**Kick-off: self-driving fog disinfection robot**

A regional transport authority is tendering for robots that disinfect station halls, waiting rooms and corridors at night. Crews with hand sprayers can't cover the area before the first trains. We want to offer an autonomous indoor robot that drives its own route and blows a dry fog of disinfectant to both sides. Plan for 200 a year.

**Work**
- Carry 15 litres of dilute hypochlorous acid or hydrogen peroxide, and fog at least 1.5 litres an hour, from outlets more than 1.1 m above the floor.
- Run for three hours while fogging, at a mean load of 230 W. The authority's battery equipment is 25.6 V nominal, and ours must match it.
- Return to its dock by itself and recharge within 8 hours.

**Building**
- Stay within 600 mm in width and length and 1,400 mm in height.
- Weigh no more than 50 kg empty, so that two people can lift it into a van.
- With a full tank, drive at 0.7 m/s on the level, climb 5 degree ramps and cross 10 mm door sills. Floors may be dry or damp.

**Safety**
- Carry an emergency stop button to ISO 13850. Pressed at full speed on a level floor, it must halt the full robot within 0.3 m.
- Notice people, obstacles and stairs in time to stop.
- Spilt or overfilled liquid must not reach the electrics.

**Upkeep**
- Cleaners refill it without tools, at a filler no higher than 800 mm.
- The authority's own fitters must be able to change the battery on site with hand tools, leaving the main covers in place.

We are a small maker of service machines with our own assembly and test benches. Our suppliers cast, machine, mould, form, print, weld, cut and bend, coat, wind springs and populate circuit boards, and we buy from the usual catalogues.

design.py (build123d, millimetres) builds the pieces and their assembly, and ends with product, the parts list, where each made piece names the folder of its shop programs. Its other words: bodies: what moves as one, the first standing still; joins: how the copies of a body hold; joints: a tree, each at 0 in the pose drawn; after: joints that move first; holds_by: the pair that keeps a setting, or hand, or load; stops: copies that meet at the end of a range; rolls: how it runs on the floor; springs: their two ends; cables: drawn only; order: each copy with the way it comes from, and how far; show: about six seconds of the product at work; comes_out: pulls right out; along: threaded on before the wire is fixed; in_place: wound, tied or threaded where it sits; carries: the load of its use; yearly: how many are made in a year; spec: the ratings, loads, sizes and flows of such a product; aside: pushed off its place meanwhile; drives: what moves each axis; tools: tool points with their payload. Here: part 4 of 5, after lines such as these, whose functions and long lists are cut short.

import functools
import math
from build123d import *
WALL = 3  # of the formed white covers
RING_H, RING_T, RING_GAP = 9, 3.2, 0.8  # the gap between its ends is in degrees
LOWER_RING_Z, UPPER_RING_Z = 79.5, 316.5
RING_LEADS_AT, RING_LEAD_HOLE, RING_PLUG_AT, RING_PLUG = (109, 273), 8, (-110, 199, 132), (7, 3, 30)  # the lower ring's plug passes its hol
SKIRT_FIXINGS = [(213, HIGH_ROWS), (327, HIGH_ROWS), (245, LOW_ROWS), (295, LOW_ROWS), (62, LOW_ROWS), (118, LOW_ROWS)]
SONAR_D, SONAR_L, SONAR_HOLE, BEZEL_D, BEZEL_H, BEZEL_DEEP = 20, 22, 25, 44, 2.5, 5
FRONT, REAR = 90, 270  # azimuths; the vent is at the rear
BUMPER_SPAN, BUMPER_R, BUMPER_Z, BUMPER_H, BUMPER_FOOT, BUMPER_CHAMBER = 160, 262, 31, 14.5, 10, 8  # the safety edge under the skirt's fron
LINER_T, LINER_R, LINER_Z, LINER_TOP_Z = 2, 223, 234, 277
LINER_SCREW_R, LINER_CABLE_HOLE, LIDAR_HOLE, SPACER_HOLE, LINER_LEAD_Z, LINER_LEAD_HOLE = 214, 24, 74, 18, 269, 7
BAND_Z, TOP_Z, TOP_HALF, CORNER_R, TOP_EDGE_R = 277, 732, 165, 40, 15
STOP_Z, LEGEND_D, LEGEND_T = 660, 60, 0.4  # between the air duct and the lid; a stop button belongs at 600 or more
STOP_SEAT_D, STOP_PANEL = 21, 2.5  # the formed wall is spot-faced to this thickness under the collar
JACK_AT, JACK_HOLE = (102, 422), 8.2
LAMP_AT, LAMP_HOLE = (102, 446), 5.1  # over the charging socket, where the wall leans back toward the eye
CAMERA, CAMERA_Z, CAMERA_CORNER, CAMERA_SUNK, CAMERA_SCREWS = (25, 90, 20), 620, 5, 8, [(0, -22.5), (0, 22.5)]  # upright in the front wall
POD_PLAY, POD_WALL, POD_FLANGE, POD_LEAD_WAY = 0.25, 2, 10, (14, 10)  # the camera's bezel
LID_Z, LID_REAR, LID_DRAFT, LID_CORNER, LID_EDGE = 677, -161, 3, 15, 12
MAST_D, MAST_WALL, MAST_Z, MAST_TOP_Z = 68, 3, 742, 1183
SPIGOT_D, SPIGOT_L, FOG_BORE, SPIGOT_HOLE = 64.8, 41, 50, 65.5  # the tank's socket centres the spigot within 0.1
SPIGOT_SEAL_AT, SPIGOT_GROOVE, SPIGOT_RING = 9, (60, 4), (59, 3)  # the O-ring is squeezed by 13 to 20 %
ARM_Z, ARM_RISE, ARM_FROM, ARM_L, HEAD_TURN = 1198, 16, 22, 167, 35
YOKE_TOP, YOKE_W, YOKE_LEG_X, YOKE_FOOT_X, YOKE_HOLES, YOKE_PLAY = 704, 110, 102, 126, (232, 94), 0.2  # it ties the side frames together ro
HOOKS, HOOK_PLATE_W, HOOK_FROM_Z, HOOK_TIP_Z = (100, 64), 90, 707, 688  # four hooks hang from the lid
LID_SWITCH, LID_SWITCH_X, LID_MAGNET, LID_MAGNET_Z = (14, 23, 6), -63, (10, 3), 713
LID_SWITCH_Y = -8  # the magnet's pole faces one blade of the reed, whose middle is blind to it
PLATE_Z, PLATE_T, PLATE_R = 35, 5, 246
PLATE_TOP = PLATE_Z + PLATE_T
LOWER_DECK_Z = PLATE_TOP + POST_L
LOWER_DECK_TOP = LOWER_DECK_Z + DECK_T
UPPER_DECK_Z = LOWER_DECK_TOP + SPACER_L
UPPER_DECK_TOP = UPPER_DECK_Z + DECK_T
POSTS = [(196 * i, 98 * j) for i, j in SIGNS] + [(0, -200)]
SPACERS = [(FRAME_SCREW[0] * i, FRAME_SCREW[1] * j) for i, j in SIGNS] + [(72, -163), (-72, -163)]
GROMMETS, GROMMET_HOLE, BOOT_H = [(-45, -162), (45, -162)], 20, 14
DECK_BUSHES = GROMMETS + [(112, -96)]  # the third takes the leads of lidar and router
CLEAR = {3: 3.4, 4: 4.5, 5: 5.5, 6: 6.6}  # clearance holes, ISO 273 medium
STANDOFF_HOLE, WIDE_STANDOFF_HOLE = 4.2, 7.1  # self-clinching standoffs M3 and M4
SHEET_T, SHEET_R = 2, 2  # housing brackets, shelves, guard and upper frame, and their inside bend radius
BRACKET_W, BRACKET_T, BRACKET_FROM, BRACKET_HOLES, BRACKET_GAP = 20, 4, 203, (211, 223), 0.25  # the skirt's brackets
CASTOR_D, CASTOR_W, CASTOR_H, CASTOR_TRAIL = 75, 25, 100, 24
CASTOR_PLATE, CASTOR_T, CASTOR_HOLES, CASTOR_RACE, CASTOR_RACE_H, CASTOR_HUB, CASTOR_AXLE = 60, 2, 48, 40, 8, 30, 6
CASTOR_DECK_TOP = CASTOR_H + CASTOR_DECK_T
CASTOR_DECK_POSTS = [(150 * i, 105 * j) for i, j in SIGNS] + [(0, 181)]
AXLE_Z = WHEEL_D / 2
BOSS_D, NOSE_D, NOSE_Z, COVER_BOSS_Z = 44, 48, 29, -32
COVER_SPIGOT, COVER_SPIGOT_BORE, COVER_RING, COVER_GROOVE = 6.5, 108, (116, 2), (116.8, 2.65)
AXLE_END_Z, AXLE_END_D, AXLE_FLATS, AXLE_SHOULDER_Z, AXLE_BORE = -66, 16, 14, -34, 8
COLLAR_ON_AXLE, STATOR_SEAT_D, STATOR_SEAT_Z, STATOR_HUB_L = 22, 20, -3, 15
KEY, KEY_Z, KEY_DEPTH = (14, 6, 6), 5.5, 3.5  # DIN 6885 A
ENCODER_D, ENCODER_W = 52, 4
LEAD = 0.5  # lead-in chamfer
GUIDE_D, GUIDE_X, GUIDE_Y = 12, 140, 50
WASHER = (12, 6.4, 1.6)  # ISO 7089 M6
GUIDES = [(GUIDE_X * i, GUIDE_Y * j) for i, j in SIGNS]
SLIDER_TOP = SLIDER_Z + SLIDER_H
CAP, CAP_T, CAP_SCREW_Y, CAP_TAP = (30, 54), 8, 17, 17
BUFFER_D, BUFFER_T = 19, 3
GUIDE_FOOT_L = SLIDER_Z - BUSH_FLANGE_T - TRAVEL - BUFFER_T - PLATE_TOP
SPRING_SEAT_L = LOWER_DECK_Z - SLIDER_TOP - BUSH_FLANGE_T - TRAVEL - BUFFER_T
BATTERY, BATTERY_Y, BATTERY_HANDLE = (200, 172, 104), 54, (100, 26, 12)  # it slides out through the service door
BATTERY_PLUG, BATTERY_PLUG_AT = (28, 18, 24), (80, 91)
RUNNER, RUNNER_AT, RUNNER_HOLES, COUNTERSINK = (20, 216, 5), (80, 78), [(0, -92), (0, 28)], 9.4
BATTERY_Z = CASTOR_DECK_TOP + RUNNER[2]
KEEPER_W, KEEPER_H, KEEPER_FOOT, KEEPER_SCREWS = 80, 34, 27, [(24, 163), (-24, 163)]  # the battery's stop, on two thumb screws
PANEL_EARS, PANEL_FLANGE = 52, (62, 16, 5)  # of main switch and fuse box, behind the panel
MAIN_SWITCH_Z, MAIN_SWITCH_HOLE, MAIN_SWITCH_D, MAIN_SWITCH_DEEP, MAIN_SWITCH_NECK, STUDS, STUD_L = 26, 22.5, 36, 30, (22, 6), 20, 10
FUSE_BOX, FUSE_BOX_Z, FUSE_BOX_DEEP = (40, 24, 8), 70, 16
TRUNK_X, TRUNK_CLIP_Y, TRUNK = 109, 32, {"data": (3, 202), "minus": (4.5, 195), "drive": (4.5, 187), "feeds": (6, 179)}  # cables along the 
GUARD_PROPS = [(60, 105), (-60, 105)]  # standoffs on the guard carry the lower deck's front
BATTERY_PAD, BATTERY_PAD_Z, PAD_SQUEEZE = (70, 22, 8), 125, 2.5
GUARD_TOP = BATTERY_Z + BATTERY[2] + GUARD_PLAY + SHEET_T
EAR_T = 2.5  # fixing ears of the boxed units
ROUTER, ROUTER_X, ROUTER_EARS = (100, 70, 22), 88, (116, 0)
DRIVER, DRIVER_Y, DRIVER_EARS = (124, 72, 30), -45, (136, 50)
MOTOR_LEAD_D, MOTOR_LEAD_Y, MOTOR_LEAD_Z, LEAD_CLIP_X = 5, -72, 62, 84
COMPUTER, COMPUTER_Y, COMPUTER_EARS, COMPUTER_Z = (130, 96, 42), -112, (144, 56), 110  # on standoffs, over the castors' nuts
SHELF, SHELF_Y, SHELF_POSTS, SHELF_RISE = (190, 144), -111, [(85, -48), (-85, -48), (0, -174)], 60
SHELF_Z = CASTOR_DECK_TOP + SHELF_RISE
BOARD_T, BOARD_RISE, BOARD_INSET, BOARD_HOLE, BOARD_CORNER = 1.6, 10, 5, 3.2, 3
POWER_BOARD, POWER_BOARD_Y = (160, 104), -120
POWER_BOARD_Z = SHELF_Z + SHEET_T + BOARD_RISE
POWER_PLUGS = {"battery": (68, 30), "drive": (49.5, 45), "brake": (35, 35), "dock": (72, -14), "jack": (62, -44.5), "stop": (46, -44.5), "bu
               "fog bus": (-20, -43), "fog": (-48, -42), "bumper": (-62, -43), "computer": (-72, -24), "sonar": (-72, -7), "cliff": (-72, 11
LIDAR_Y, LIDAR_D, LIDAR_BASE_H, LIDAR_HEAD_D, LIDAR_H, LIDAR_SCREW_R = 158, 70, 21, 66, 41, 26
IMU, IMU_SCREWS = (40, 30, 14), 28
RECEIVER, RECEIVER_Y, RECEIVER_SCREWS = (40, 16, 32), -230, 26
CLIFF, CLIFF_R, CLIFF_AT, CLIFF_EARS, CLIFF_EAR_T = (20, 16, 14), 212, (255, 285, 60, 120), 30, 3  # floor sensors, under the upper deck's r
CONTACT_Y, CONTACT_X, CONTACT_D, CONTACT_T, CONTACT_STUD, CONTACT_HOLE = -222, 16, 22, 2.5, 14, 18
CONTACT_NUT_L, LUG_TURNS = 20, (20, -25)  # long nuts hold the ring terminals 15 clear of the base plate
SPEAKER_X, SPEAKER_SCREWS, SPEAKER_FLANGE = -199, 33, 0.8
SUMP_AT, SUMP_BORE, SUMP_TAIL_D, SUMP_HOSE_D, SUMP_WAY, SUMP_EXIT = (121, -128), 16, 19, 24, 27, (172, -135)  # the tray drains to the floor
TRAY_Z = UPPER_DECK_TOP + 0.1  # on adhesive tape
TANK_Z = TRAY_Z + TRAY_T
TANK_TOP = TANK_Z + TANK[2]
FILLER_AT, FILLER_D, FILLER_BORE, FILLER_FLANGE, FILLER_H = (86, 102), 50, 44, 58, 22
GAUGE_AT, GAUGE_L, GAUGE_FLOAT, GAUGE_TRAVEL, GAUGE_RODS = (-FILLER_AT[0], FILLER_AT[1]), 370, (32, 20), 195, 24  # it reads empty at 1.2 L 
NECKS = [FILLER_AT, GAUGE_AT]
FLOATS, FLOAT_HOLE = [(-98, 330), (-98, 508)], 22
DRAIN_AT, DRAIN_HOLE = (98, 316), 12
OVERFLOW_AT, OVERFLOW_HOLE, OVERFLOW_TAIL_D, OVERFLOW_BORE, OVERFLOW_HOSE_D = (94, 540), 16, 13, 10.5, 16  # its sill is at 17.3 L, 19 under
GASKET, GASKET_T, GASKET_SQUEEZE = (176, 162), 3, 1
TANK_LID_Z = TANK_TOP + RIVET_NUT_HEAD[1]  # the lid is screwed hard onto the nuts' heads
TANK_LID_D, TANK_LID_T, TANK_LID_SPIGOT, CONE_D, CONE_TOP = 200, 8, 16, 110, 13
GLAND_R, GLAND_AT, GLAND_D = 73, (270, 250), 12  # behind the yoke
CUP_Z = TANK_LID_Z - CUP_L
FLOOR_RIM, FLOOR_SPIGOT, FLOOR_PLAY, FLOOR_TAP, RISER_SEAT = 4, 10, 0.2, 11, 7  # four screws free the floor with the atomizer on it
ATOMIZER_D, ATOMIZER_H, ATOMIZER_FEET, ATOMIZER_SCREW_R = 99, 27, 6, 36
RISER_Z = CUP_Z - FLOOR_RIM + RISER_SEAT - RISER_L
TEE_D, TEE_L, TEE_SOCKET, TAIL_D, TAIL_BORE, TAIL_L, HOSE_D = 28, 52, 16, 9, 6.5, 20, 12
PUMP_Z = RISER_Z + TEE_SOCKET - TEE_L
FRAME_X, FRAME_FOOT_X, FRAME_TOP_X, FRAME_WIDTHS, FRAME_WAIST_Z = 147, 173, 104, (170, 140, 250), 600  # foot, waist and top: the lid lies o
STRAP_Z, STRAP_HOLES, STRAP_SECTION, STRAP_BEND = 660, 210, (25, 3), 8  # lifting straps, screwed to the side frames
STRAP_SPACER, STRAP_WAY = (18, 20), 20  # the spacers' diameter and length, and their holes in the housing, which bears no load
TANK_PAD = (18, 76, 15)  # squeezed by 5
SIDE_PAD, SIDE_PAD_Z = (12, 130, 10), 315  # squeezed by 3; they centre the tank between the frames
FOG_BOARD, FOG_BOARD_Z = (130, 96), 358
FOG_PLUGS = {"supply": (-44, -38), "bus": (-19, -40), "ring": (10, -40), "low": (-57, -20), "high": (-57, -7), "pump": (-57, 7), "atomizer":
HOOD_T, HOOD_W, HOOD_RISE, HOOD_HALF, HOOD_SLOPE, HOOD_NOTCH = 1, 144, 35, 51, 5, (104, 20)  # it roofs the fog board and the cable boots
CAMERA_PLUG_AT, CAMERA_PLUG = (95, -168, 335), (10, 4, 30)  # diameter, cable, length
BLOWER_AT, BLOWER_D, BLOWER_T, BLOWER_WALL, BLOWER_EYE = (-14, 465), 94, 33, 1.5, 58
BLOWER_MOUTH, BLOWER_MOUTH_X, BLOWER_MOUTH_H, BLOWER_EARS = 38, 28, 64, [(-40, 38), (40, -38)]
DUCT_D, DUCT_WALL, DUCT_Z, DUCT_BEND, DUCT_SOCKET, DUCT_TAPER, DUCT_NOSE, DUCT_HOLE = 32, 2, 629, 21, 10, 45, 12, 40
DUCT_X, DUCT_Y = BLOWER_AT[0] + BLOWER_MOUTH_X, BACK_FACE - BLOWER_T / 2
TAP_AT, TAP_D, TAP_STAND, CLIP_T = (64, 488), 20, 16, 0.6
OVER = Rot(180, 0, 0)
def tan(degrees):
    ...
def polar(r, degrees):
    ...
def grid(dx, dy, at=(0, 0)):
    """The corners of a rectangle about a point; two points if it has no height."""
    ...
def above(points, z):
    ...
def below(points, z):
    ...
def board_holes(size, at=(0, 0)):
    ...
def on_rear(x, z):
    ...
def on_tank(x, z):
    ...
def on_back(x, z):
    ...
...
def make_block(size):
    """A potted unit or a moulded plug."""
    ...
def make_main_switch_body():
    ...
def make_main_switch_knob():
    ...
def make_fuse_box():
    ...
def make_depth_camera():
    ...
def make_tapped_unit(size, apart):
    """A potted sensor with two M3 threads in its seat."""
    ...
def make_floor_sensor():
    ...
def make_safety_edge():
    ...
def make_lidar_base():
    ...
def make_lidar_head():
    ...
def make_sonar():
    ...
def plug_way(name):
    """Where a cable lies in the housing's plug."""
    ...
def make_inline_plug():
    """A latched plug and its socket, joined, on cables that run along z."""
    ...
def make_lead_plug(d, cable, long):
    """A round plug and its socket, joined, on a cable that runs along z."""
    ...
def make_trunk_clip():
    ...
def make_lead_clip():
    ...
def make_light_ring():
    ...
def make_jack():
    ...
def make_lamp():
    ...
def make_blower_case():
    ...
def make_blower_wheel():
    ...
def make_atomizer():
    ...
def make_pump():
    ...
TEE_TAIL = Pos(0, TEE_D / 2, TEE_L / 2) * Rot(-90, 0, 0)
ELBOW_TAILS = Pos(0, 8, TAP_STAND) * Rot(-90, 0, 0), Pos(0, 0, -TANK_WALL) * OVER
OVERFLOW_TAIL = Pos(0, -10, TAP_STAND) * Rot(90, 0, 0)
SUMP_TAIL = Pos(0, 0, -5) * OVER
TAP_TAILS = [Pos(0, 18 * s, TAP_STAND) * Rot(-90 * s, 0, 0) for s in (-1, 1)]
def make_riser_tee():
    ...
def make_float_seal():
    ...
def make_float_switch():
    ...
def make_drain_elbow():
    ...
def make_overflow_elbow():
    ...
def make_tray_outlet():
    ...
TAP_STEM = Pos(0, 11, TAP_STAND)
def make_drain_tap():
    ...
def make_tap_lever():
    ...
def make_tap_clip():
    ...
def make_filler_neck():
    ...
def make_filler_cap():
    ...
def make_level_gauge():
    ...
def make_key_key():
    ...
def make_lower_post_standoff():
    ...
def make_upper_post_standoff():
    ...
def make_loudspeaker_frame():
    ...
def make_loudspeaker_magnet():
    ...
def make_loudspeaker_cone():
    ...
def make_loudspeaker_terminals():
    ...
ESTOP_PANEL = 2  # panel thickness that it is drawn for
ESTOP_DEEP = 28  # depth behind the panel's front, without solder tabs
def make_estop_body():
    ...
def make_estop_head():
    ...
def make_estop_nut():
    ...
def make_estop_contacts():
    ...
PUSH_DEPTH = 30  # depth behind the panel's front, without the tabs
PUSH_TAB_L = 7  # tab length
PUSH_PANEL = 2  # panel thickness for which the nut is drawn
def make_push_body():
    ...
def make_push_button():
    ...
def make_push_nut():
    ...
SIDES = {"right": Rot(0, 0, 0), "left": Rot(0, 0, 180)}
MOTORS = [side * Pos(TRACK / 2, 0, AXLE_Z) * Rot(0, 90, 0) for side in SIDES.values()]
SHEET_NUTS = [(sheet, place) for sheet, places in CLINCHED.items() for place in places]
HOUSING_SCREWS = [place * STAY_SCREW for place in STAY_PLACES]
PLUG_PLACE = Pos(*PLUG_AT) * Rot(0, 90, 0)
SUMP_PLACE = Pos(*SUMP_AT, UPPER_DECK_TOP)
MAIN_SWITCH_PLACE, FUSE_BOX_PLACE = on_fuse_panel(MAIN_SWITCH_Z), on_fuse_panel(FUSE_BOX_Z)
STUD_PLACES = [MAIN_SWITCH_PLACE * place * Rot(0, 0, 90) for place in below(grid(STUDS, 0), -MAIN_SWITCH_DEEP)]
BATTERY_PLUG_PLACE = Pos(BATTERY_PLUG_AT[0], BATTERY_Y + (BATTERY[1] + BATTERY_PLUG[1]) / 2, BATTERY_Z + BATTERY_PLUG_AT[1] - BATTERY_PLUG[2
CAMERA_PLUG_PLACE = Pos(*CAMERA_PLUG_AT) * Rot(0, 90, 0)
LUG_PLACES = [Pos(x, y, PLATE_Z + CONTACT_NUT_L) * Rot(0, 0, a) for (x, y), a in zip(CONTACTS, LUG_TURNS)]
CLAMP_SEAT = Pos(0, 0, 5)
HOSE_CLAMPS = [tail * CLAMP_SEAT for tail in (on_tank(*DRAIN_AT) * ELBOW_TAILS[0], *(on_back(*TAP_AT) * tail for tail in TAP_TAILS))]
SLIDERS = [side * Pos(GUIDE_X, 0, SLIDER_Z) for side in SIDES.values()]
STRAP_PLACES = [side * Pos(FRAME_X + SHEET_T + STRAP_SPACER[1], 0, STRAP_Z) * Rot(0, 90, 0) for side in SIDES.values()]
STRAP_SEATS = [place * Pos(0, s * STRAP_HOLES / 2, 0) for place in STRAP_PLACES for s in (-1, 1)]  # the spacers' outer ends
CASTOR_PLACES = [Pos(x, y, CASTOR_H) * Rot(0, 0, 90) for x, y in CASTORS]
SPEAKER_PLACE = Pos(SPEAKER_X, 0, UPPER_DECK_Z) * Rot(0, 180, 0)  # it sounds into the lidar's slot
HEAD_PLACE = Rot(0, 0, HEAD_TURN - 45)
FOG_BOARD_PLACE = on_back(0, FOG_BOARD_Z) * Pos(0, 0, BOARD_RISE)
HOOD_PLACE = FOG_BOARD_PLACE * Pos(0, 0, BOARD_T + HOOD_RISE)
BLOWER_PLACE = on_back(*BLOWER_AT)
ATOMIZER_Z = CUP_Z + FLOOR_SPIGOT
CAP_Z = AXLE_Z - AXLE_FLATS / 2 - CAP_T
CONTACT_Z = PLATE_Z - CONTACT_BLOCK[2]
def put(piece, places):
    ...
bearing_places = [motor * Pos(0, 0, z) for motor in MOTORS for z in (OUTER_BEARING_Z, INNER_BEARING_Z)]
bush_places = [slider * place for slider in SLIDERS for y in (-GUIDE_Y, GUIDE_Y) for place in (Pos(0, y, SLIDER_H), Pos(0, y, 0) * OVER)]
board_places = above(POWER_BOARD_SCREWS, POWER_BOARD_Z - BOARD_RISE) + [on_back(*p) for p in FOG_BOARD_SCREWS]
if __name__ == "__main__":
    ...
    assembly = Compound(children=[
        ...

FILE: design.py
        *put(make_clinch_nut(6), above(CASTOR_SCREWS, CASTOR_DECK_TOP)),  # Clinch nut
        *put(make_clinch_nut(4), [place for sheet, place in SHEET_NUTS]),  # Sheet nut
        *put(make_castor_plate(), CASTOR_PLACES),  # Castor plate
        *put(make_castor_fork(), CASTOR_PLACES),  # Castor fork
        *put(make_castor_wheel(), CASTOR_PLACES),  # Castor wheel
        *put(make_screw(6, 10), below(CASTOR_SCREWS, CASTOR_H - CASTOR_T)),  # Castor screw
        *put(make_screw(6, 12), below(LOWER_POSTS, PLATE_Z) + above(CASTOR_DECK_POSTS, CASTOR_DECK_TOP)),  # Castor deck screw
        *put(make_post(), above(POSTS, PLATE_TOP)),  # Post
        *put(make_guide_shaft(), above(GUIDES, PLATE_TOP)),  # Guide shaft
        *put(make_ring(*WASHER[:2], 0, WASHER[2]), below(GUIDES, PLATE_Z) + above(GUIDES, LOWER_DECK_TOP)),  # Guide washer
        *put(make_screw(6, 16), below(POSTS, PLATE_Z) + below(GUIDES, PLATE_Z - WASHER[2])),  # Plate screw
        *put(make_guide_foot(), above(GUIDES, PLATE_TOP)),  # Guide foot
        *put(make_ring(BUFFER_D, GUIDE_D - 0.2, 0, BUFFER_T), above(GUIDES, PLATE_TOP + GUIDE_FOOT_L) + above(GUIDES, LOWER_DECK_Z - SPRING_SEAT_L - BUFFER_T)),  # Buffer washer
        *put(make_spring(), above(GUIDES, SLIDER_TOP)),  # Spring
        *put(make_spring_seat(), above(GUIDES, LOWER_DECK_Z)),  # Spring seat
        *put(make_slider(), SLIDERS),  # Slider
        *put(make_bush(), bush_places),  # Bush
        *put(make_axle_cap(), [side * Pos(GUIDE_X, 0, CAP_Z) for side in SIDES.values()]),  # Axle cap
        *put(make_cap_screw(), [side * Pos(GUIDE_X, y, CAP_Z) * OVER for side in SIDES.values() for y in (-CAP_SCREW_Y, CAP_SCREW_Y)]),  # Axle cap screw
        *put(make_axle(), MOTORS),  # Axle
        *put(make_key_key(), [motor * Pos(KEY_DEPTH - STATOR_SEAT_D / 2, 0, KEY_Z) * Rot(0, -90, 0) for motor in MOTORS]),  # Key
        *put(make_stator_core(), MOTORS),  # Stator core
        *put(make_stator_windings(), MOTORS),  # Stator windings
        *put(make_motor_sensor_board(), MOTORS),  # Motor sensor board
        *put(make_magnet_ring(), MOTORS),  # Magnet ring
        *put(make_motor_shell(), MOTORS),  # Motor shell
        *put(make_motor_cover(), MOTORS),  # Motor cover
        *put(make_tyre(), MOTORS),  # Tyre
        *put(make_bearing_inner_ring(), bearing_places),  # Bearing inner ring
        *put(make_bearing_outer_ring(), bearing_places),  # Bearing outer ring
        *put(make_wave_washer(), [motor * Pos(0, 0, WAVE_Z) for motor in MOTORS]),  # Wave washer
        *put(make_shaft_seal(), [motor * Pos(0, 0, COVER_BOSS_Z + LEAD) for motor in MOTORS]),  # Shaft seal
        *put(make_o_ring(*COVER_RING), [motor * Pos(0, 0, COVER_GROOVE_Z + COVER_GROOVE[1] / 2) for motor in MOTORS]),  # Cover O-ring
        *put(make_ring(ENCODER_D, BOSS_D + 0.1, COVER_TOP - ENCODER_W, COVER_TOP), MOTORS),  # Encoder ring
        *put(make_screw(4, 12), [motor * place for motor in MOTORS for place in below(WHEEL_SCREWS, -SHELL_BACK)]),  # Cover screw
        *put(make_battery_runner(), above(RUNNERS, CASTOR_DECK_TOP)),  # Battery runner
        *put(make_countersunk_screw(), above(RUNNER_SCREWS, BATTERY_Z - (COUNTERSINK - SUNK_HEAD) / 2)),  # Runner screw
        Pos(0, BATTERY_Y, BATTERY_Z) * make_battery(),  # Battery-1
        BATTERY_PLUG_PLACE * make_block(BATTERY_PLUG),  # Battery plug-1
        Location() * make_battery_stop(),  # Battery stop-1
        *put(make_thumb_screw(), above(KEEPER_SCREWS, CASTOR_DECK_TOP + SHEET_T)),  # Thumb screw
        FUSE_PANEL_PLACE * make_fuse_panel(),  # Fuse panel-1
        *put(make_screw(5, 8), above(FUSE_PANEL_SCREWS, CASTOR_DECK_TOP + SHEET_T)),  # Fuse panel screw
        FUSE_BOX_PLACE * make_fuse_box(),  # Fuse box-1
        MAIN_SWITCH_PLACE * make_main_switch_body(),  # Main switch body-1
        MAIN_SWITCH_PLACE * make_main_switch_knob(),  # Main switch knob-1
        *put(make_screw(4, 6), [on_fuse_panel(z) * Pos(x, 0) for x, z in SWITCH_SCREWS]),  # Switch screw
        *put(make_ring_terminal(*POWER_LUG), STUD_PLACES),  # Battery lug
        *put(make_nut(6, 10, 5.2), [place * Pos(0, 0, POWER_LUG[2]) for place in STUD_PLACES]),  # Stud nut
        Rot(0, 0, 90 - BUMPER_SPAN / 2) * make_safety_edge(),  # Safety edge-1
        Pos(0, KEEPER_Y, BATTERY_PAD_Z) * Rot(90, 0, 0) * make_battery_pad(),  # Battery pad-1
        Pos(0, BATTERY_Y, 0) * make_battery_guard(),  # Battery guard-1
        *put(make_screw(5, 8), above(GUARD_SCREWS, CASTOR_DECK_TOP + SHEET_T)),  # Guard screw
        *put(make_ring(STANDOFF_HOLE, 3, 0, LOWER_DECK_Z - GUARD_TOP + SHEET_T), above(GUARD_PROPS, GUARD_TOP - SHEET_T)),  # Guard standoff
        *put(make_screw(3, 8), above(GUARD_PROPS, LOWER_DECK_TOP)),  # Guard top screw
        Pos(TRUNK_X, TRUNK_CLIP_Y) * make_trunk_clip(),  # Trunk clip-1
        ROUTER_PLACE * make_boxed_unit(ROUTER, ROUTER_EARS, 4),  # Router-1
        Pos(0, DRIVER_Y, PLATE_TOP) * make_boxed_unit(DRIVER, DRIVER_EARS, 4, 8),  # Motor driver-1
        *put(make_ring(WIDE_STANDOFF_HOLE, 4, 0, COMPUTER_Z - CASTOR_H), above(COMPUTER_SCREWS, CASTOR_H)),  # Computer standoff
        Pos(0, COMPUTER_Y, COMPUTER_Z) * make_boxed_unit(COMPUTER, COMPUTER_EARS, 4, 19),  # Computer-1
        *put(make_lead_clip(), above(grid(2 * LEAD_CLIP_X, 0, (0, MOTOR_LEAD_Y)), PLATE_TOP)),  # Lead clip
        *put(make_screw(4, 8), above(ROUTER_SCREWS, LOWER_DECK_TOP + EAR_T) + above(DRIVER_SCREWS, PLATE_TOP + EAR_T) + above(COMPUTER_SCREWS, COMPUTER_Z + EAR_T)),  # Unit screw
        *put(make_lower_post_standoff(), above(LOWER_POSTS, PLATE_TOP)),  # Lower shelf post
        *put(make_upper_post_standoff(), above(SHELF_POSTS, CASTOR_DECK_TOP)),  # Upper shelf post
        Pos(0, 0, SHELF_Z) * make_shelf(),  # Shelf-1
        *put(make_screw(6, 12), above(SHELF_POSTS, SHELF_Z + SHEET_T)),  # Shelf screw
        *put(make_ring(STANDOFF_HOLE, 3, 0, SHEET_T + BOARD_RISE), [place * Pos(0, 0, -SHEET_T) for place in board_places]),  # Board standoff
        Pos(0, POWER_BOARD_Y, POWER_BOARD_Z) * make_power_board(),  # Power board-1
        FOG_BOARD_PLACE * make_fog_board(),  # Fog board-1
        *put(make_hood_standoff(), [place * Pos(0, 0, BOARD_RISE + BOARD_T) for place in board_places[4:]]),  # Hood standoff
        HOOD_PLACE * make_board_hood(),  # Board hood-1
        *put(make_screw(3, 6), above(POWER_BOARD_SCREWS, POWER_BOARD_Z + BOARD_T) + [HOOD_PLACE * Pos(*p, HOOD_T) for p in board_holes(FOG_BOARD)]),  # Board screw
        *put(make_floor_sensor(), CLIFF_PLACES),  # Floor sensor
        *put(make_screw(3, 6), below(CLIFF_SCREWS, UPPER_DECK_Z - CLIFF_EAR_T)),  # Floor sensor screw
        Pos(0, CONTACT_Y, CONTACT_Z) * make_contact_block(),  # Contact block-1
        *put(make_charging_contact(), above(CONTACTS, CONTACT_Z)),  # Charging contact
        *put(make_nut(5, 8, CONTACT_NUT_L), above(CONTACTS, PLATE_Z)),  # Contact nut
        *put(make_ring_terminal(*LUG), LUG_PLACES),  # Ring terminal
        *put(make_screw(5, 8), [place * Pos(0, 0, LUG[2]) for place in LUG_PLACES]),  # Terminal screw
        *put(make_screw(4, 10), below(BLOCK_SCREWS, CONTACT_Z)),  # Contact block screw
        Pos(0, 0, LOWER_DECK_Z) * make_lower_deck(),  # Lower deck-1
        *put(make_screw(6, 16), above(POSTS, LOWER_DECK_TOP) + above(GUIDES, LOWER_DECK_TOP + WASHER[2])),  # Lower deck screw
        *put(make_skirt_bracket(), [Rot(0, 0, a) for a, rows in SKIRT_FIXINGS]),  # Skirt bracket
        *put(make_screw(4, 10), below(BRACKET_SCREWS, LOWER_DECK_Z - BRACKET_T)),  # Bracket screw
        *put(make_screw(4, 8), below(STAY_SCREWS + BACK_FOOT_SCREWS, UPPER_DECK_Z)),  # Upright screw
        *put(make_deck_spacer(), above(SPACERS, LOWER_DECK_TOP)),  # Deck spacer
        *put(make_screw(6, 16), below(SPACERS, LOWER_DECK_Z)),  # Spacer screw
        *put(make_snap_bush(), above(DECK_BUSHES, LOWER_DECK_TOP)),  # Cable bush
        *put(make_cable_boot(), above(GROMMETS, UPPER_DECK_TOP)),  # Cable boot
        Pos(0, LIDAR_Y, LOWER_DECK_TOP) * make_lidar_base(),  # Lidar base-1
        Pos(0, LIDAR_Y, LOWER_DECK_TOP) * make_lidar_head(),  # Lidar head-1
        Pos(0, 0, LOWER_DECK_TOP) * make_tapped_unit(IMU, IMU_SCREWS),  # Inertial sensor-1
        Pos(0, RECEIVER_Y, LOWER_DECK_Z) * OVER * make_tapped_unit(RECEIVER, RECEIVER_SCREWS),  # Docking receiver-1
        *put(make_screw(3, 8), below(SENSOR_SCREWS, LOWER_DECK_Z) + above(RECEIVER_HOLES, LOWER_DECK_TOP)),  # Sensor screw
        *put(make_ring(STANDOFF_HOLE, 3, 0, LINER_Z - LOWER_DECK_Z), above(LINER_SCREWS, LOWER_DECK_Z)),  # Liner standoff
        Location() * make_slot_liner(),  # Slot liner-1
        *put(make_screw(3, 8), above(LINER_SCREWS, LINER_Z + LINER_T)),  # Liner screw
        Location() * make_skirt(),  # Skirt-1
        *put(make_screw(4, 8), SKIRT_SCREWS[:-4]),  # Skirt screw
        SERVICE_PLACE * make_service_door(),  # Service door-1
        *put(make_screw(4, 10), DOOR_SCREWS),  # Door screw
        Pos(*RING_PLUG_AT) * make_lead_plug(*RING_PLUG),  # Ring plug-1
        *put(make_sensor_bezel(), SONAR_PLACES),  # Sensor bezel
        *put(make_sonar(), SONAR_PLACES),  # Ultrasonic sensor
        *put(make_light_ring(), [Pos(0, 0, z) * Rot(0, 0, REAR + RING_GAP / 2) for z in (LOWER_RING_Z, UPPER_RING_Z)]),  # Light ring
        Pos(0, 0, UPPER_DECK_Z) * make_upper_deck(),  # Upper deck-1
        *put(make_screw(6, 16), above(SPACERS[:4], UPPER_DECK_TOP + SHEET_T) + above(SPACERS[4:], UPPER_DECK_TOP)),  # Upper deck screw
        *put(make_housing_bracket(), STAY_PLACES),  # Housing bracket
        *put(make_clinch_nut(5), [place * Pos(0, 0, -STAY_INSET - SHEET_T / 2) * OVER for place in HOUSING_SCREWS]),  # Housing nut
        SPEAKER_PLACE * make_loudspeaker_frame(),  # Speaker frame-1
        SPEAKER_PLACE * make_loudspeaker_magnet(),  # Speaker magnet-1
        SPEAKER_PLACE * make_loudspeaker_cone(),  # Speaker cone-1
        SPEAKER_PLACE * make_loudspeaker_terminals(),  # Speaker terminals-1
        *put(make_screw(3, 6), below(SPEAKER_HOLES, UPPER_DECK_Z - SPEAKER_FLANGE)),  # Speaker screw
        Location() * make_rear_panel(),  # Rear panel-1
        BLOWER_PLACE * make_blower_case(),  # Blower case-1
        BLOWER_PLACE * make_blower_wheel(),  # Blower wheel-1
        Pos(DUCT_X, DUCT_Y, BLOWER_AT[1] + BLOWER_MOUTH_H) * make_duct_collar(),  # Duct collar-1
        *put(make_screw(4, 6), [on_back(*p) * Pos(0, 0, BLOWER_WALL) for p in BLOWER_SCREWS] + [on_back(*TAP_AT) * Pos(0, 0, CLIP_T)]),  # Panel screw
        on_back(*TAP_AT) * make_tap_clip(),  # Tap clip-1
        on_back(*TAP_AT) * make_drain_tap(),  # Drain tap-1
        on_back(*TAP_AT) * TAP_STEM * make_tap_lever(),  # Tap lever-1
        *put(make_ring(HOSE_D + 1.2, TAIL_D, 0, 7), HOSE_CLAMPS),  # Hose clamp
        Pos(0, 0, TRAY_Z) * make_drip_tray(),  # Drip tray-1
        SUMP_PLACE * make_tray_outlet(),  # Tray outlet-1
        SUMP_PLACE * SUMP_TAIL * CLAMP_SEAT * make_ring(SUMP_HOSE_D + 1.2, SUMP_TAIL_D, 0, 7),  # Tray clamp-1
        Location() * make_tank(),  # Tank-1
        *put(make_rivet_nut(), above(TANK_LID_SCREWS, TANK_TOP)),  # Tank nut
        *put(make_filler_neck(), above(NECKS, TANK_TOP)),  # Filler neck
        Pos(*FILLER_AT, TANK_TOP) * make_filler_cap(),  # Filler cap-1
        Pos(*GAUGE_AT, TANK_TOP) * make_level_gauge(),  # Level gauge-1
        *put(make_float_switch(), [on_tank(*p) for p in FLOATS]),  # Float switch
        *put(make_float_seal(), [on_tank(*p) for p in FLOATS]),  # Float seal
        on_tank(*DRAIN_AT) * make_drain_elbow(),  # Drain elbow-1
        on_tank(*OVERFLOW_AT) * make_overflow_elbow(),  # Overflow elbow-1
        on_tank(*OVERFLOW_AT) * OVERFLOW_TAIL * CLAMP_SEAT * make_ring(OVERFLOW_HOSE_D + 1.2, OVERFLOW_TAIL_D, 0, 7),  # Overflow clamp-1
        on_tank(DUCT_X, DUCT_Z) * make_duct_seal(),  # Duct seal-1
        Pos(DUCT_X, 0, 0) * make_air_duct(),  # Air duct-1
        Pos(0, 0, TANK_TOP - GASKET_SQUEEZE / 2) * make_tank_gasket(),  # Tank gasket-1
        Pos(0, 0, TANK_LID_Z) * make_tank_lid(),  # Tank lid-1

        *put(make_screw(5, 25), above(TANK_LID_SCREWS, TANK_LID_Z + TANK_LID_T)),  # Tank lid screw
        *put(make_gland(), above(GLANDS, TANK_LID_Z + TANK_LID_T)),  # Gland
        Pos(0, 0, CUP_Z) * make_fog_cup(),  # Fog cup-1
        Pos(0, 0, CUP_Z) * make_cup_floor(),  # Cup floor-1
        *put(make_screw(4, 12), [Pos(0, 0, CUP_Z) * place for place in FLOOR_SCREWS]),  # Cup screw
        Pos(0, 0, ATOMIZER_Z) * make_atomizer(),  # Atomizer-1
        *put(make_screw(4, 20), below(ATOMIZER_SCREWS, CUP_Z - FLOOR_RIM)),  # Atomizer screw
        Pos(0, 0, RISER_Z) * make_riser(),  # Riser-1
        Pos(0, 0, PUMP_Z) * make_riser_tee(),  # Riser tee-1
        Pos(0, 0, PUMP_Z) * make_pump(),  # Pump-1
        *put(make_side_frame(), SIDES.values()),  # Side frame
        *put(make_tank_pad(), [side * Pos(FRAME_TOP_X + TANK_PAD[0] / 2 + 1, 0, LID_Z - SHEET_T - TANK_PAD[2]) for side in SIDES.values()]),  # Tank pad
        *put(make_side_pad(), [side * Pos(FRAME_X, 0, SIDE_PAD_Z) * Rot(0, -90, 0) for side in SIDES.values()]),  # Side pad
        Location() * make_yoke(),  # Yoke-1
        *put(make_screw(4, 8), above(YOKE_SCREWS, LID_Z + SHEET_T)),  # Yoke screw
        Pos(0, 0, LATCH_Z) * make_latch_slide(),  # Latch slide-1
        *put(make_shoulder_screw(), below(LATCH_SCREWS, YOKE_UNDER)),  # Latch screw
        *put(make_nut(4, 7, 3.2), above(LATCH_SCREWS, YOKE_TOP)),  # Latch nut
        LATCH_SPRING_PLACE * make_latch_spring(),  # Latch spring-1
        THUMB_PLACE * make_latch_button(),  # Latch button-1
        Pos(LID_SWITCH_X, LID_SWITCH_Y, YOKE_TOP) * make_block(LID_SWITCH),  # Lid switch-1
        Location() * make_housing(),  # Housing-1
        *put(make_screw_boss(), [place * Pos(0, 0, -WALL - BRACKET_GAP) * OVER for place in HOUSING_SCREWS]),  # Screw boss
        *put(make_screw(5, 20), HOUSING_SCREWS),  # Housing screw
        *put(make_clinch_nut(6), [seat * Pos(0, 0, -STRAP_SPACER[1] - SHEET_T) * OVER for seat in STRAP_SEATS]),  # Strap nut
        *put(make_ring(STRAP_SPACER[0], CLEAR[6], -STRAP_SPACER[1], 0), STRAP_SEATS),  # Strap spacer
        *put(make_lifting_strap(), STRAP_PLACES),  # Lifting strap
        *put(make_screw(6, 30), [seat * Pos(0, 0, STRAP_SECTION[1]) for seat in STRAP_SEATS]),  # Strap screw
        PLUG_PLACE * make_inline_plug(),  # Housing plug-1
        CAMERA_PLACE * make_camera_bezel(),  # Camera bezel-1
        CAMERA_PLACE * Pos(0, 0, -CAMERA_SUNK) * make_depth_camera(),  # Depth camera-1
        *put(make_screw(3, 6), [CAMERA_PLACE * place for place in below(CAMERA_SCREWS, -CAMERA_SUNK - POD_WALL)]),  # Camera screw
        CAMERA_PLUG_PLACE * make_lead_plug(*CAMERA_PLUG),  # Camera plug-1
        Location() * make_vent_door(),  # Vent door-1
        on_rear(0, STOP_Z) * Pos(0, 0, 0.06) * make_ring(LEGEND_D, STOP_SEAT_D, 0, LEGEND_T),  # Stop legend-1
        STOP_PLACE * make_estop_body(),  # Stop button body-1
        STOP_PLACE * make_estop_head(),  # Stop button head-1
        on_rear(0, STOP_Z) * Pos(0, 0, ESTOP_PANEL - WALL - 0.1) * make_estop_nut(),  # Stop button nut-1
        STOP_PLACE * make_estop_contacts(),  # Stop button contacts-1
        BUTTON_PLACE * make_push_body(),  # Power button body-1
        BUTTON_PLACE * make_push_button(),  # Power button cap-1
        BUTTON_PLACE * Pos(0, 0, PUSH_PANEL - WALL - 0.43) * make_push_nut(),  # Power button nut-1
        on_rear(*JACK_AT) * Pos(0, 0, 0.1) * make_jack(),  # Charging socket-1
        on_rear(*JACK_AT) * Pos(0, 0, -WALL - 0.1) * OVER * make_nut(8, 13, 4),  # Socket nut-1
        on_rear(*LAMP_AT) * Pos(0, 0, -WALL - 1.05) * make_lamp(),  # Level lamp-1
        Location() * make_lid(),  # Lid-1
        Location() * make_top_panel(),  # Top panel-1
        Pos(0, 0, TOP_Z) * make_mast_foot(),  # Mast foot-1
        Location() * make_lid_catch(),  # Lid catch-1
        Pos(-(HOOKS[0] + SHEET_T) / 2, 0, LID_MAGNET_Z) * Rot(0, -90, 0) * make_lid_magnet(),  # Lid magnet-1
        *put(make_screw(4, 16), below(FOOT_SCREWS, LID_TOP - WALL - SHEET_T)),  # Foot screw
        Pos(0, 0, TOP_Z - SPIGOT_L + SPIGOT_SEAL_AT) * make_o_ring(*SPIGOT_RING),  # Mast seal-1
        Pos(0, 0, MAST_Z) * make_mast(),  # Mast-1
        HEAD_PLACE * make_head_hub(),  # Head hub-1
        *put(make_head_arm(), [HEAD_PLACE * arm for arm in ARMS]),  # Head arm
        *put(make_outlet(), [HEAD_PLACE * arm * Pos(0, 0, ARM_L) for arm in ARMS]),  # Outlet
    ])


# ---- Harness
def lead(d, *corners, finish="black rubber"):
    """A cable on the frame through these corners, each rounded to over three diameters."""
    points = [Vector(p) for p in corners]
    ways = [(b - a).normalized() for a, b in zip(points, points[1:])]
    through = [(points[0], ways[0])]
    for corner, before, after in zip(points[1:], ways, ways[1:]):
        back = 3.1 * d * tan(before.get_angle(after) / 2)
        through += [(corner - before * back, before), (corner + after * back, after)]
    through.append((points[-1], ways[-1]))
    through = [p for p, q in zip(through, through[1:]) if (p[0] - q[0]).length > 2] + through[-1:]
    return {"d": d, "finish": finish, "through": [["frame", [round(v, 2) for v in p], [round(v, 3) for v in way]] for p, way in through]}


def at(place, x=0, y=0, z=0):
    return tuple((place * Pos(x, y, z)).position)


def from_power(plug, z, dy=0, dx=0):
    """A plug of the power board, and the corner above it."""
    x, y = POWER_PLUGS[plug]
    return [(x + dx, POWER_BOARD_Y + y + dy, height) for height in (POWER_BOARD_Z + BOARD_T, z)]


def from_fog(plug, out):
    return at(FOG_BOARD_PLACE, *FOG_PLUGS[plug], BOARD_T), at(FOG_BOARD_PLACE, *FOG_PLUGS[plug], BOARD_T + out)


def to_computer(side, x, y, z):
    return (side * x, y, z), (side * COMPUTER[0] / 2, y, z)


def to_sonar(k, side, back):
    return at(SONAR_PLACES[k], 0, 4 * side, 1 - SONAR_L - back), at(SONAR_PLACES[k], 0, 4 * side, 1 - SONAR_L)


def by_plug(name, *along):
    """Points on a cable's line through the housing's plug."""
    return [at(PLUG_PLACE, *plug_way(name), z) for z in along]


def on_tail(place, back):
    """A corner ahead of a hose tail, and the hose's end on it."""
    return at(place, z=TAIL_L + back), at(place, z=2)


def in_grommet(k, dx, dy, *heights):
    return [(DECK_BUSHES[k][0] + dx, DECK_BUSHES[k][1] + dy, z) for z in heights]


def floor_lead(k, *azimuths):
    """From one floor sensor to the next, taped under the upper deck."""
    def side(n, s):
        return [at(CLIFF_PLACES[n], s * (CLIFF[0] / 2 + out), 2 - CLIFF[1] / 2, -6) for out in (0, 14)]
    return lead(3, *side(k, -1), *[(*polar(CLIFF_R - 4, a), UPPER_DECK_Z - 6) for a in azimuths], *side(k + 1, 1)[::-1], finish="grey rubber")


def to_lug(place, back, lug=LUG):
    return at(place, lug[5] + back, 0, lug[3] / 2), at(place, lug[5], 0, lug[3] / 2)


def to_fuse_box(x, up, back):
    return at(FUSE_BOX_PLACE, x, -up, -FUSE_BOX_DEEP - back), at(FUSE_BOX_PLACE, x, -up, -FUSE_BOX_DEEP)


def from_pack(z, x):
    """A lead's place in the side of the pack's plug, and the corner beside it."""
    y = BATTERY_PLUG_PLACE.position.Y
    return (BATTERY_PLUG_AT[0] + BATTERY_PLUG[0] / 2, y, z), (x, y, z)


def in_trunk(name, *along):
    return [(TRUNK_X, y, TRUNK[name][1]) for y in along]


def motor_lead(k, name):
    """Phases, Hall and encoder wires: potted in the axle, then in a loose bow to a clip at the driver."""
    s = 1 - 2 * k
    cable = lead(MOTOR_LEAD_D, at(MOTORS[k], *MOTOR_TERMINAL), at(MOTORS[k], 0, 0, MOTOR_TERMINAL[2]), at(MOTORS[k], 0, 0, AXLE_END_Z))
    for point in cable["through"]:
        point[0] = f"{name} slider"
    cable["through"] += [[f"{name} slider", [s * 107, -17, AXLE_Z], [0, -1, 0]], *lead(MOTOR_LEAD_D, (s * 107, MOTOR_LEAD_Y + 18, 70), (s * 107, MOTOR_LEAD_Y, MOTOR_LEAD_Z), (s * DRIVER[0] / 2, MOTOR_LEAD_Y, MOTOR_LEAD_Z))["through"]]
    return cable


DRIVER_TOP, ROUTER_REAR, ROUTER_Z, ATOMIZER_LEAD_R = PLATE_TOP + DRIVER[2], -ROUTER[0] / 2, LOWER_DECK_TOP + 18, 43
BUMPER_END = Rot(0, 0, 88 + BUMPER_SPAN / 2) * Pos(PLATE_R, 0, PLATE_TOP + 3)

# Rails: 25.6 V from the LiFePO4 pack, in 4 mm2 through a 30 A fuse to the main switch's studs, and from there to three fuses in the same box:
# drives 15 A, fog 10 A, and 7.5 A for logic and charging. 12 V 3 A and 5 V 1 A come from the power board's converters.
# Drive rail, 25.6 V, 14 A peak, behind relay K1: motor driver, and from it each hub motor with its Hall sensors and encoder.
# The controller charges the driver's capacitors through 22 ohm before K1 closes, and refuses to start if the rail is live with K1 open.
# Fog rail, 25.6 V, 7 A, behind relay K2: fog board, whose transistors switch atomizer (5 A), pump (0.3 A) and blower (0.6 A).
# Logic rail, 25.6 V, behind the power button: converters, relay coils, both light rings. 12 V: computer and router; the computer feeds lidar, depth camera, inertial sensor and speaker.
# 5 V and RS485, biased to 0.4 V at rest: ultrasonic sensors, floor sensors, docking receiver with its range finder; the pack reports current and charge on the same bus.
# The fog board makes its own 5 V for controller, float switches, lid switch and level lamp; it stops atomizer and blower when the lid is lifted.
# The stop button has two channels, each watched. One feeds K1, K2 and the precharge; the other feeds the driver's enable input and the brake relays K3 and K4.
# At rest K3 and K4 short the motors' phases, 500 N s/m in all. Full, it stops from 0.8 m/s within 0.16 m on a dry floor and 0.2 m on a damp one. There are no friction brakes:
# without drive power it creeps at 0.1 m/s on a 5 degree ramp, so it never waits on one, and parks on the level before the pack is flat.
# To wheel it by hand, the controller holds K3 and K4 open with the drive rail off. When the safety edge is pressed or a floor sensor loses the floor, the driver stops and holds the wheels.
# The front floor sensors look 340 ahead of the castors and outside both tyres. The depth camera sees from the floor to over the head at 0.7 m.
# It drives at 0.4 m/s on ramps, and at 0.2 m/s within 0.5 m of anything that it sees. It reverses at 0.2 m/s, behind the rear floor sensors and the range finder.
# Charging, 29.2 V: 5 A through the contacts or 3 A through the socket, each behind blocking diodes and each read by the controller. A live cord in the socket holds K1, K3 and K4 off by itself.
# Five leads to the housing pass one plug, and the camera's a second; they are long enough to lift the housing by 60 and part them. The lower ring's plug lies behind the service door.
CABLES = [
    lead(4.5, *from_pack(208, 102), at(FUSE_BOX_PLACE, -12, -34, -FUSE_BOX_DEEP - 15), *to_fuse_box(-12, 6, 15), finish="red rubber"),  # the pack's plus to the main fuse, 4 mm2
    *[lead(4.5, to_lug(place, 0, POWER_LUG)[1], *to_fuse_box(x, -3.5, MAIN_SWITCH_DEEP - FUSE_BOX_DEEP + POWER_LUG[3] / 2), finish="red rubber") for place, (x, y) in zip(STUD_PLACES, grid(STUDS, 0))],  # to the main switch and back, 4 mm2
    lead(4.5, *from_pack(TRUNK["minus"][1], TRUNK_X), *in_trunk("minus", 18), (106, -10, 205), (105, -46, 205), *from_power("battery", 205, dx=3)[::-1]),  # the pack's minus, 4 mm2
    lead(4.5, *to_fuse_box(0, 6, 24)[::-1], *in_trunk("drive", 72, 18), (114, -26, 211), (114, -52, 211), *from_power("battery", 211, dx=-3)[::-1], finish="red rubber"),  # drive feed, 4 mm2
    lead(6, *to_fuse_box(12, 6, 36)[::-1], *in_trunk("feeds", 58, 16), (121, -36, 214), (121, -62, 214), *from_power("feeds", 214)[::-1], finish="red rubber"),  # fog and logic feeds, 2 x 1.5 mm2
    lead(3, *from_pack(TRUNK["data"][1], TRUNK_X), *in_trunk("data", 20), (107, -16, 219), (56, -76, 219), *from_power("pack", 219)[::-1], finish="grey rubber"),  # the pack's RS485
    lead(6, *from_power("drive", 197), (103, -62, 197), (103, -62, 90), (46, -62, 90), (46, -62, DRIVER_TOP), finish="red rubber"),  # motor driver, 2 x 2.5 mm2
    lead(6, *from_power("brake", 197), (103, -74, 197), (103, -74, 90), (30, -74, 90), (30, -74, DRIVER_TOP), finish="yellow rubber"),  # the motors' six phase terminals, and the enable pair
    motor_lead(0, "right"),
    motor_lead(1, "left"),
    lead(4, *from_power("computer", 193), (-104, -144, 193), *to_computer(-1, 104, -136, 130)),  # 12 V
    lead(3.5, *from_power("router", 206), (40, -110, 206), (117, -110, 188), *in_grommet(2, 4.5, 0, 206, ROUTER_Z), (116.5, ROUTER_REAR, ROUTER_Z)),  # 12 V
    lead(3.5, *from_power("usb", 198), (-104, -68, 198), *to_computer(-1, 104, -68, 144)),  # power board to computer
    lead(5, (108, ROUTER_REAR, ROUTER_Z), *in_grommet(2, -4, 2.5, ROUTER_Z, 130), (COMPUTER[0] / 2, -93.5, 130), finish="blue rubber"),  # Ethernet
    lead(4, (-40, -74, DRIVER_TOP), (-40, -74, 86), (-104, -74, 86), *to_computer(-1, 104, -74, 126)),  # CAN
    lead(4, (0, LIDAR_Y - LIDAR_D / 2, 231.5), (0, 90, 231.5), (38, 40, 236), (38, -80, 244), *in_grommet(2, -2, -4.5, 244, 142), (COMPUTER[0] / 2, -100.5, 142)),  # lidar
    lead(4, *to_computer(1, 104, -148, 136)[::-1], (104, -152, 206), *in_grommet(1, 2.6, 4, 206, CAMERA_PLUG_AT[2]), *[at(CAMERA_PLUG_PLACE, z=z) for z in (-20, 0)]),
    lead(4, *[at(CAMERA_PLUG_PLACE, z=z) for z in (0, 28)], (164, -118, 345), (166, 118, 440), (124, 165, 470), (0, 166, 490), at(CAMERA_PLACE, 0, -CAMERA[1] / 2, 2.5 - CAMERA_SUNK)),  # depth camera, taped along the housing's wall
    lead(3, (0, -IMU[1] / 2, 238), (0, -60, 238), *in_grommet(0, 1.5, 5, 244, 214), (-112, -152, 214), *to_computer(-1, 112, -112, 142)),  # inertial sensor
    lead(3, at(SPEAKER_PLACE, 3, -17.5, -9.3), (SPEAKER_X, -45, 292), (-150, -152, 292), (-128, -182, 294), (-49, -190, 310), *in_grommet(0, -4, -5.3, 310, 208), (-112, -170, 208), *to_computer(-1, 112, -152, 142)),  # speaker
    lead(3, *from_power("sonar", 204), (-150, -110, 204), *to_sonar(2, 1, 45), finish="grey rubber"),  # ultrasonic chain, with slack to pull each sensor out and unplug it
    lead(3, *to_sonar(2, -1, 45)[::-1], (-150, 150, 170), *to_sonar(1, 1, 11), finish="grey rubber"),  # the chain ends in the door
    lead(3, (RECEIVER[0] / 2, RECEIVER_Y, 208), (44, RECEIVER_Y, 208), (150, -158, 208), *to_sonar(0, -1, 45), finish="grey rubber"),  # the right one hangs on the docking receiver
    lead(3, *from_power("cliff", 198), (-62, -168, 196), *in_grommet(0, 1.5, -5, 198, LINER_LEAD_Z), at(LINER_LEAD, z=-2), at(CLIFF_PLACES[0], 0, -CLIFF[1] / 2, LINER_LEAD_Z - UPPER_DECK_Z), finish="grey rubber"),  # floor sensors
    floor_lead(0),
    floor_lead(1, 310, 330, 350, 10, 30),
    floor_lead(2, 90),
    lead(3, *from_power("bumper", 188), (-185, -140, 188), (-225, -76, 150), (-230, -30, 60), at(BUMPER_END, -16), at(BUMPER_END), finish="yellow rubber"),  # safety edge
    lead(3, *from_power("receiver", 206), (14, -200, 206), (14, RECEIVER_Y + RECEIVER[1] / 2, 206), finish="grey rubber"),  # docking receiver, four cores
    lead(3, *from_power("ring", 190), (-20, -184, 190), (-122, -188, 176), (-120, -60, 166), (RING_PLUG_AT[0], -20, 166), (*RING_PLUG_AT[:2], 166), RING_PLUG_AT),
    lead(3, RING_PLUG_AT, (*RING_PLUG_AT[:2], 86), at(LOWER_LEAD, z=-24), at(LOWER_LEAD)),  # lower light ring
    lead(3, *from_power("dock", 192, 3.5), (92, -140, 192), (84, -196, 186), (44, -210, 110), *to_lug(LUG_PLACES[0], 12), finish="red rubber"),  # charging contacts
    lead(3, *from_power("dock", 192, -3.5), (76, -204, 192), (44, -224, 100), (36, -232, 60), *to_lug(LUG_PLACES[1], 8)),
    lead(6, from_power("fog", 200)[0], *in_grommet(0, -3, 0, 290), *from_fog("supply", 22)[::-1], finish="red rubber"),  # trunk: fog rail, 2 x 1.5 mm2
    lead(4, *from_power("fog bus", 192), *in_grommet(0, 4.8, 0, 214, 300), *from_fog("bus", 22)[::-1], finish="grey rubber"),  # trunk: logic rail and RS485
    lead(4, *from_power("stop", 192), *in_grommet(1, -2.6, 4, 215, 320), *by_plug("stop", -42, 0), finish="yellow rubber"),
    lead(4, *by_plug("stop", 0, 36), (150, -138, 375), at(STOP_PLACE, 150, 0, -ESTOP_DEEP - 2), at(STOP_PLACE, 0, 0, -ESTOP_DEEP - 2), finish="yellow rubber"),  # stop button, four cores, up the housing's corner and over the drain hose
    lead(4, *from_power("button", 192), *in_grommet(1, -3.7, -2, 214, 310), *by_plug("button", -48, 0)),
    lead(4, *by_plug("button", 0, 36), (106, -216, 324), at(BUTTON_PLACE, z=-PUSH_DEPTH - 24), at(BUTTON_PLACE, z=-PUSH_DEPTH - PUSH_TAB_L)),  # power button and its lamp
    lead(3, *from_power("jack", 192), *in_grommet(1, 4, -2.5, 214, 313), *by_plug("jack", -35, 0)),
    lead(3, *by_plug("jack", 0, 46), (146, -150, 380), at(on_rear(*JACK_AT), z=-28), at(on_rear(*JACK_AT), z=-13)),  # charging socket
    lead(2.5, *from_fog("lamp", 14), (26, -154, 316), *by_plug("lamp", -62, 0)),
    lead(2.5, *by_plug("lamp", 0, 54), (158, -146, 350), (154, -147, 441), at(on_rear(*LAMP_AT), z=-22), at(on_rear(*LAMP_AT), z=-WALL - 5.1)),  # level lamp
    lead(3, *from_fog("ring", 22), *by_plug("ring", -76, 0)),
    lead(3, *by_plug("ring", 0, 40), (108, -216, 294), (44, -222, 318), at(UPPER_LEAD, z=-25), at(UPPER_LEAD)),  # upper light ring
    # Leads that climb from the fog board dip first, so that drops fall off them outside the hood.
    lead(3, *from_fog("blower", 12), (-79, -149, 391), (-79, -148, BLOWER_AT[1]), (BLOWER_AT[0] - BLOWER_D / 2, -148, BLOWER_AT[1])),
    lead(4, *from_fog("pump", 15), (-110, -153, 355), (-106, -152, 660), (-92, -138, 718), (*GLANDS[1], 718), (*GLANDS[1], 440), (-18, 0, 400), (-18, 0, PUMP_Z)),
    lead(5, *from_fog("atomizer", 18), (-94, -157, 376), (-88, -155, 660), (-72, -138, 720), (*GLANDS[0], 720), (*GLANDS[0], 588), (*polar(ATOMIZER_LEAD_R, GLAND_AT[0]), 546), (*polar(ATOMIZER_LEAD_R, GLAND_AT[0]), ATOMIZER_Z + ATOMIZER_FEET + ATOMIZER_H)),
    lead(3, *from_fog("lid", 22), (-80, -161, 391), (-80, -157, 530), (LID_SWITCH_X, -134, 600), *[(LID_SWITCH_X, y, YOKE_TOP + LID_SWITCH[2] / 2) for y in (-130, LID_SWITCH_Y - LID_SWITCH[1] / 2)], finish="grey rubber"),
    lead(3, *from_fog("low", 12), at(on_tank(*FLOATS[0]), z=31), at(on_tank(*FLOATS[0]), z=13), finish="grey rubber"),
    lead(3, *from_fog("high", 11), (FLOATS[1][0], -146, 344), at(on_tank(*FLOATS[1]), z=26), at(on_tank(*FLOATS[1]), z=13), finish="grey rubber"),
    # Drain, in silicone hose 8 x 12. Parked, its loop stands above the cup's sills, so nothing runs from an open tap. Unclipped, 460 of hose let the tap
    # hang out of the vent door, beyond the base and below the tank's floor, and the pump empties the tank into a bucket.
    lead(HOSE_D, *on_tail(Pos(0, 0, PUMP_Z) * TEE_TAIL, 66)[::-1], (60, 120, 480), (112, 50, 480), *on_tail(on_tank(*DRAIN_AT) * ELBOW_TAILS[1], 132), finish="clear"),  # long enough to lift the fog cup out, and clear of the gauge
    lead(HOSE_D, *on_tail(on_tank(*DRAIN_AT) * ELBOW_TAILS[0], 86)[::-1], (98, -156, 500), (139, -150, 585), (139, -148, 640), *on_tail(on_back(*TAP_AT) * TAP_TAILS[1], 114), finish="clear"),
    lead(HOSE_D, *on_tail(on_back(*TAP_AT) * TAP_TAILS[0], 15)[::-1], (88, -149, 409), finish="clear"),  # spout, over the tray
    # The overflow, 12 x 16, points into the tray's outlet, whose hose, 19 x 24, ends under the base plate.
    lead(OVERFLOW_HOSE_D, *on_tail(on_tank(*OVERFLOW_AT) * OVERFLOW_TAIL, 14)[::-1], (*SUMP_AT, 440), (*SUMP_AT, TANK_Z + 8), finish="clear"),
    lead(SUMP_HOSE_D, *on_tail(SUMP_PLACE * SUMP_TAIL, 60)[::-1], (*SUMP_EXIT, 100), (*SUMP_EXIT, PLATE_Z - 6), finish="clear"),
]


# ---- Words for the product's description
def copies(piece, *numbers):
    """copies("Post", 6) names all six; copies("Post", 3, 4) the third to the fourth."""
    first, last = (1, numbers[0]) if len(numbers) == 1 else numbers
    return [f"{piece}-{n}" for n in range(first, last + 1)]


def made(name, material, finish, **more):
    return {name: {"folder": name.lower().replace(" ", "_"), "material": material, "finish": finish, **more}}


def unit(sold_as, material, finish, grams, **more):
    return {"bought": sold_as, "material": material, "finish": finish, "grams": grams, **more}


def thread(d, pitch, z0, z1, xy=(0, 0), male=False):
    return {"male": male, "d": d, "pitch": pitch, "from": [*xy, z0], "to": [*xy, z1]}


def step(names, way=(0, 0, 1), travel=40):
    return {"put": [names] if isinstance(names, str) else names, "from": [round(v, 4) for v in way], "travel": travel}


def along(place):
    return tuple(Plane(place).z_dir)


def each(piece, places, travel=20, first=1):
    """One step a copy, each along the z of its place."""
    return [step(f"{piece}-{first + k}", along(place), travel) for k, place in enumerate(places)]


def group(name, *steps):
    return {"group": name, "steps": list(steps)}


def start(*names):
    return {"put": list(names)}


TOP, BOTTOM, BEHIND, AHEAD = (0, 0, 1), (0, 0, -1), (0, -1, 0), (0, 1, 0)


def wheel_steps(n, name):
    """A hub motor is built and clamped in its slider."""
    out, inward = along(MOTORS[n - 1]), along(MOTORS[n - 1] * OVER)
    outer, inner = ([f"Bearing inner ring-{k}", f"Bearing outer ring-{k}"] for k in (2 * n - 1, 2 * n))
    return [
        group(f"{name} stator", start(f"Axle-{n}"), step(f"Key-{n}", TOP, 10), step([f"Stator core-{n}", f"Stator windings-{n}", f"Motor sensor board-{n}"], out, 50), step(f"Wave washer-{n}", out, 15)),
        group(f"{name} cover", start(f"Motor cover-{n}"), step(inner, out, 15), step(f"Shaft seal-{n}", inward, 12), step(f"Encoder ring-{n}", out, 10), step(f"Cover O-ring-{n}", out, 10)),
        group(f"{name} motor", start(f"Motor shell-{n}"), step(outer, inward, 50), step(f"Magnet ring-{n}", inward, 40), step(f"Tyre-{n}", inward, 50),
              step(f"@{name} stator", inward, 50), step(f"@{name} cover", inward, 60), step(copies("Cover screw", 6 * n - 5, 6 * n), inward, 20)),
        group(f"{name} wheel unit", start(f"Slider-{n}"), step([f"Bush-{4 * n - 3}", f"Bush-{4 * n - 1}"], TOP, 20), step([f"Bush-{4 * n - 2}", f"Bush-{4 * n}"], BOTTOM, 20),
              step(f"@{name} motor", out, 40), step(f"Axle cap-{n}", BOTTOM, 20), step(copies("Axle cap screw", 2 * n - 1, 2 * n), BOTTOM, 25)),
    ]


def clinch_steps(sheet):
    return [step(f"Sheet nut-{k + 1}", along(place), 10) for k, (host, place) in enumerate(SHEET_NUTS) if host == sheet]


def wheel_bodies(n, name):
    return {f"{name} slider": [f"{piece}-{n}" for piece in ("Slider", "Axle cap", "Axle", "Key", "Stator core", "Stator windings", "Motor sensor board", "Wave washer")]
            + copies("Bush", 4 * n - 3, 4 * n) + copies("Axle cap screw", 2 * n - 1, 2 * n) + copies("Bearing inner ring", 2 * n - 1, 2 * n),
            f"{name} wheel": [f"{piece}-{n}" for piece in ("Motor shell", "Motor cover", "Magnet ring", "Tyre", "Shaft seal", "Cover O-ring", "Encoder ring")]
            + copies("Cover screw", 6 * n - 5, 6 * n) + copies("Bearing outer ring", 2 * n - 1, 2 * n)}


def wheel_joins(n):
    return [[f"Stator core-{n}", f"Axle-{n}", "press"], [f"Magnet ring-{n}", f"Motor shell-{n}", "glue"], [f"Tyre-{n}", f"Motor shell-{n}", "press"],
            [f"Bearing outer ring-{2 * n - 1}", f"Motor shell-{n}", "press"], [f"Bearing outer ring-{2 * n}", f"Motor cover-{n}", "press"], [f"Shaft seal-{n}", f"Motor cover-{n}", "press"],
            [f"Cover O-ring-{n}", f"Motor cover-{n}", "press"], [f"Encoder ring-{n}", f"Motor cover-{n}", "glue"], *[[bush, f"Slider-{n}", "press"] for bush in copies("Bush", 4 * n - 3, 4 * n)]]


WHEELS = [(1, "right"), (2, "left")]
WHITE, BLACK, STEEL, STAINLESS, ALUMINIUM = "#f1f3f8 plastic", "black plastic", "mild steel S235", "stainless steel 304", "aluminium 6061-T6"
WHITE_PAINT = "#f1f3f8 paint"
CASTOR = "swivel castor, top plate 60 x 60, 75 x 25 rubber, 60 kg"
HUB_KIT = "frameless outer-rotor motor 120 x 25, 24 V, 4.7 N m, 27 slots, Hall sensors and 4096-count encoder reader"
LIDAR = "2D lidar 70 x 41, 20 m, 10 Hz, 5 V 2 W, turned by its brushless motor"
BLOWER = "waterproof centrifugal blower 97 x 33 with brushless motor, 24 V 14 W, 40 m3/h, with inlet guard"
SPEAKER = "full-range loudspeaker 40 x 40 x 18, 8 ohm, 3 W"
STOP = "emergency stop button 16 mm, 30 mm head, twist release, 2 NC"
BUTTON = "panel push button 22 mm, latching, flush, 5 A, lit 24 V"
MAIN_SWITCH = "rotary battery isolator switch, 22 mm neck, two M6 studs, 100 A at 48 V DC"
PACK = "LiFePO4 battery pack 25.6 V 30 Ah with protection board, thermistor, RS485 gauge and latching plug"
FLOAT = "side-mounted float switch for a 22 mm hole, with expanding seal, 0.5 A"
TAP = "quarter-turn ball tap with two 9 mm hose tails, PP"
FLANGE_THREADS = [thread(4, 0.7, -SHEET_T, -SHEET_T - PANEL_FLANGE[2], p) for p in grid(PANEL_EARS, 0)]
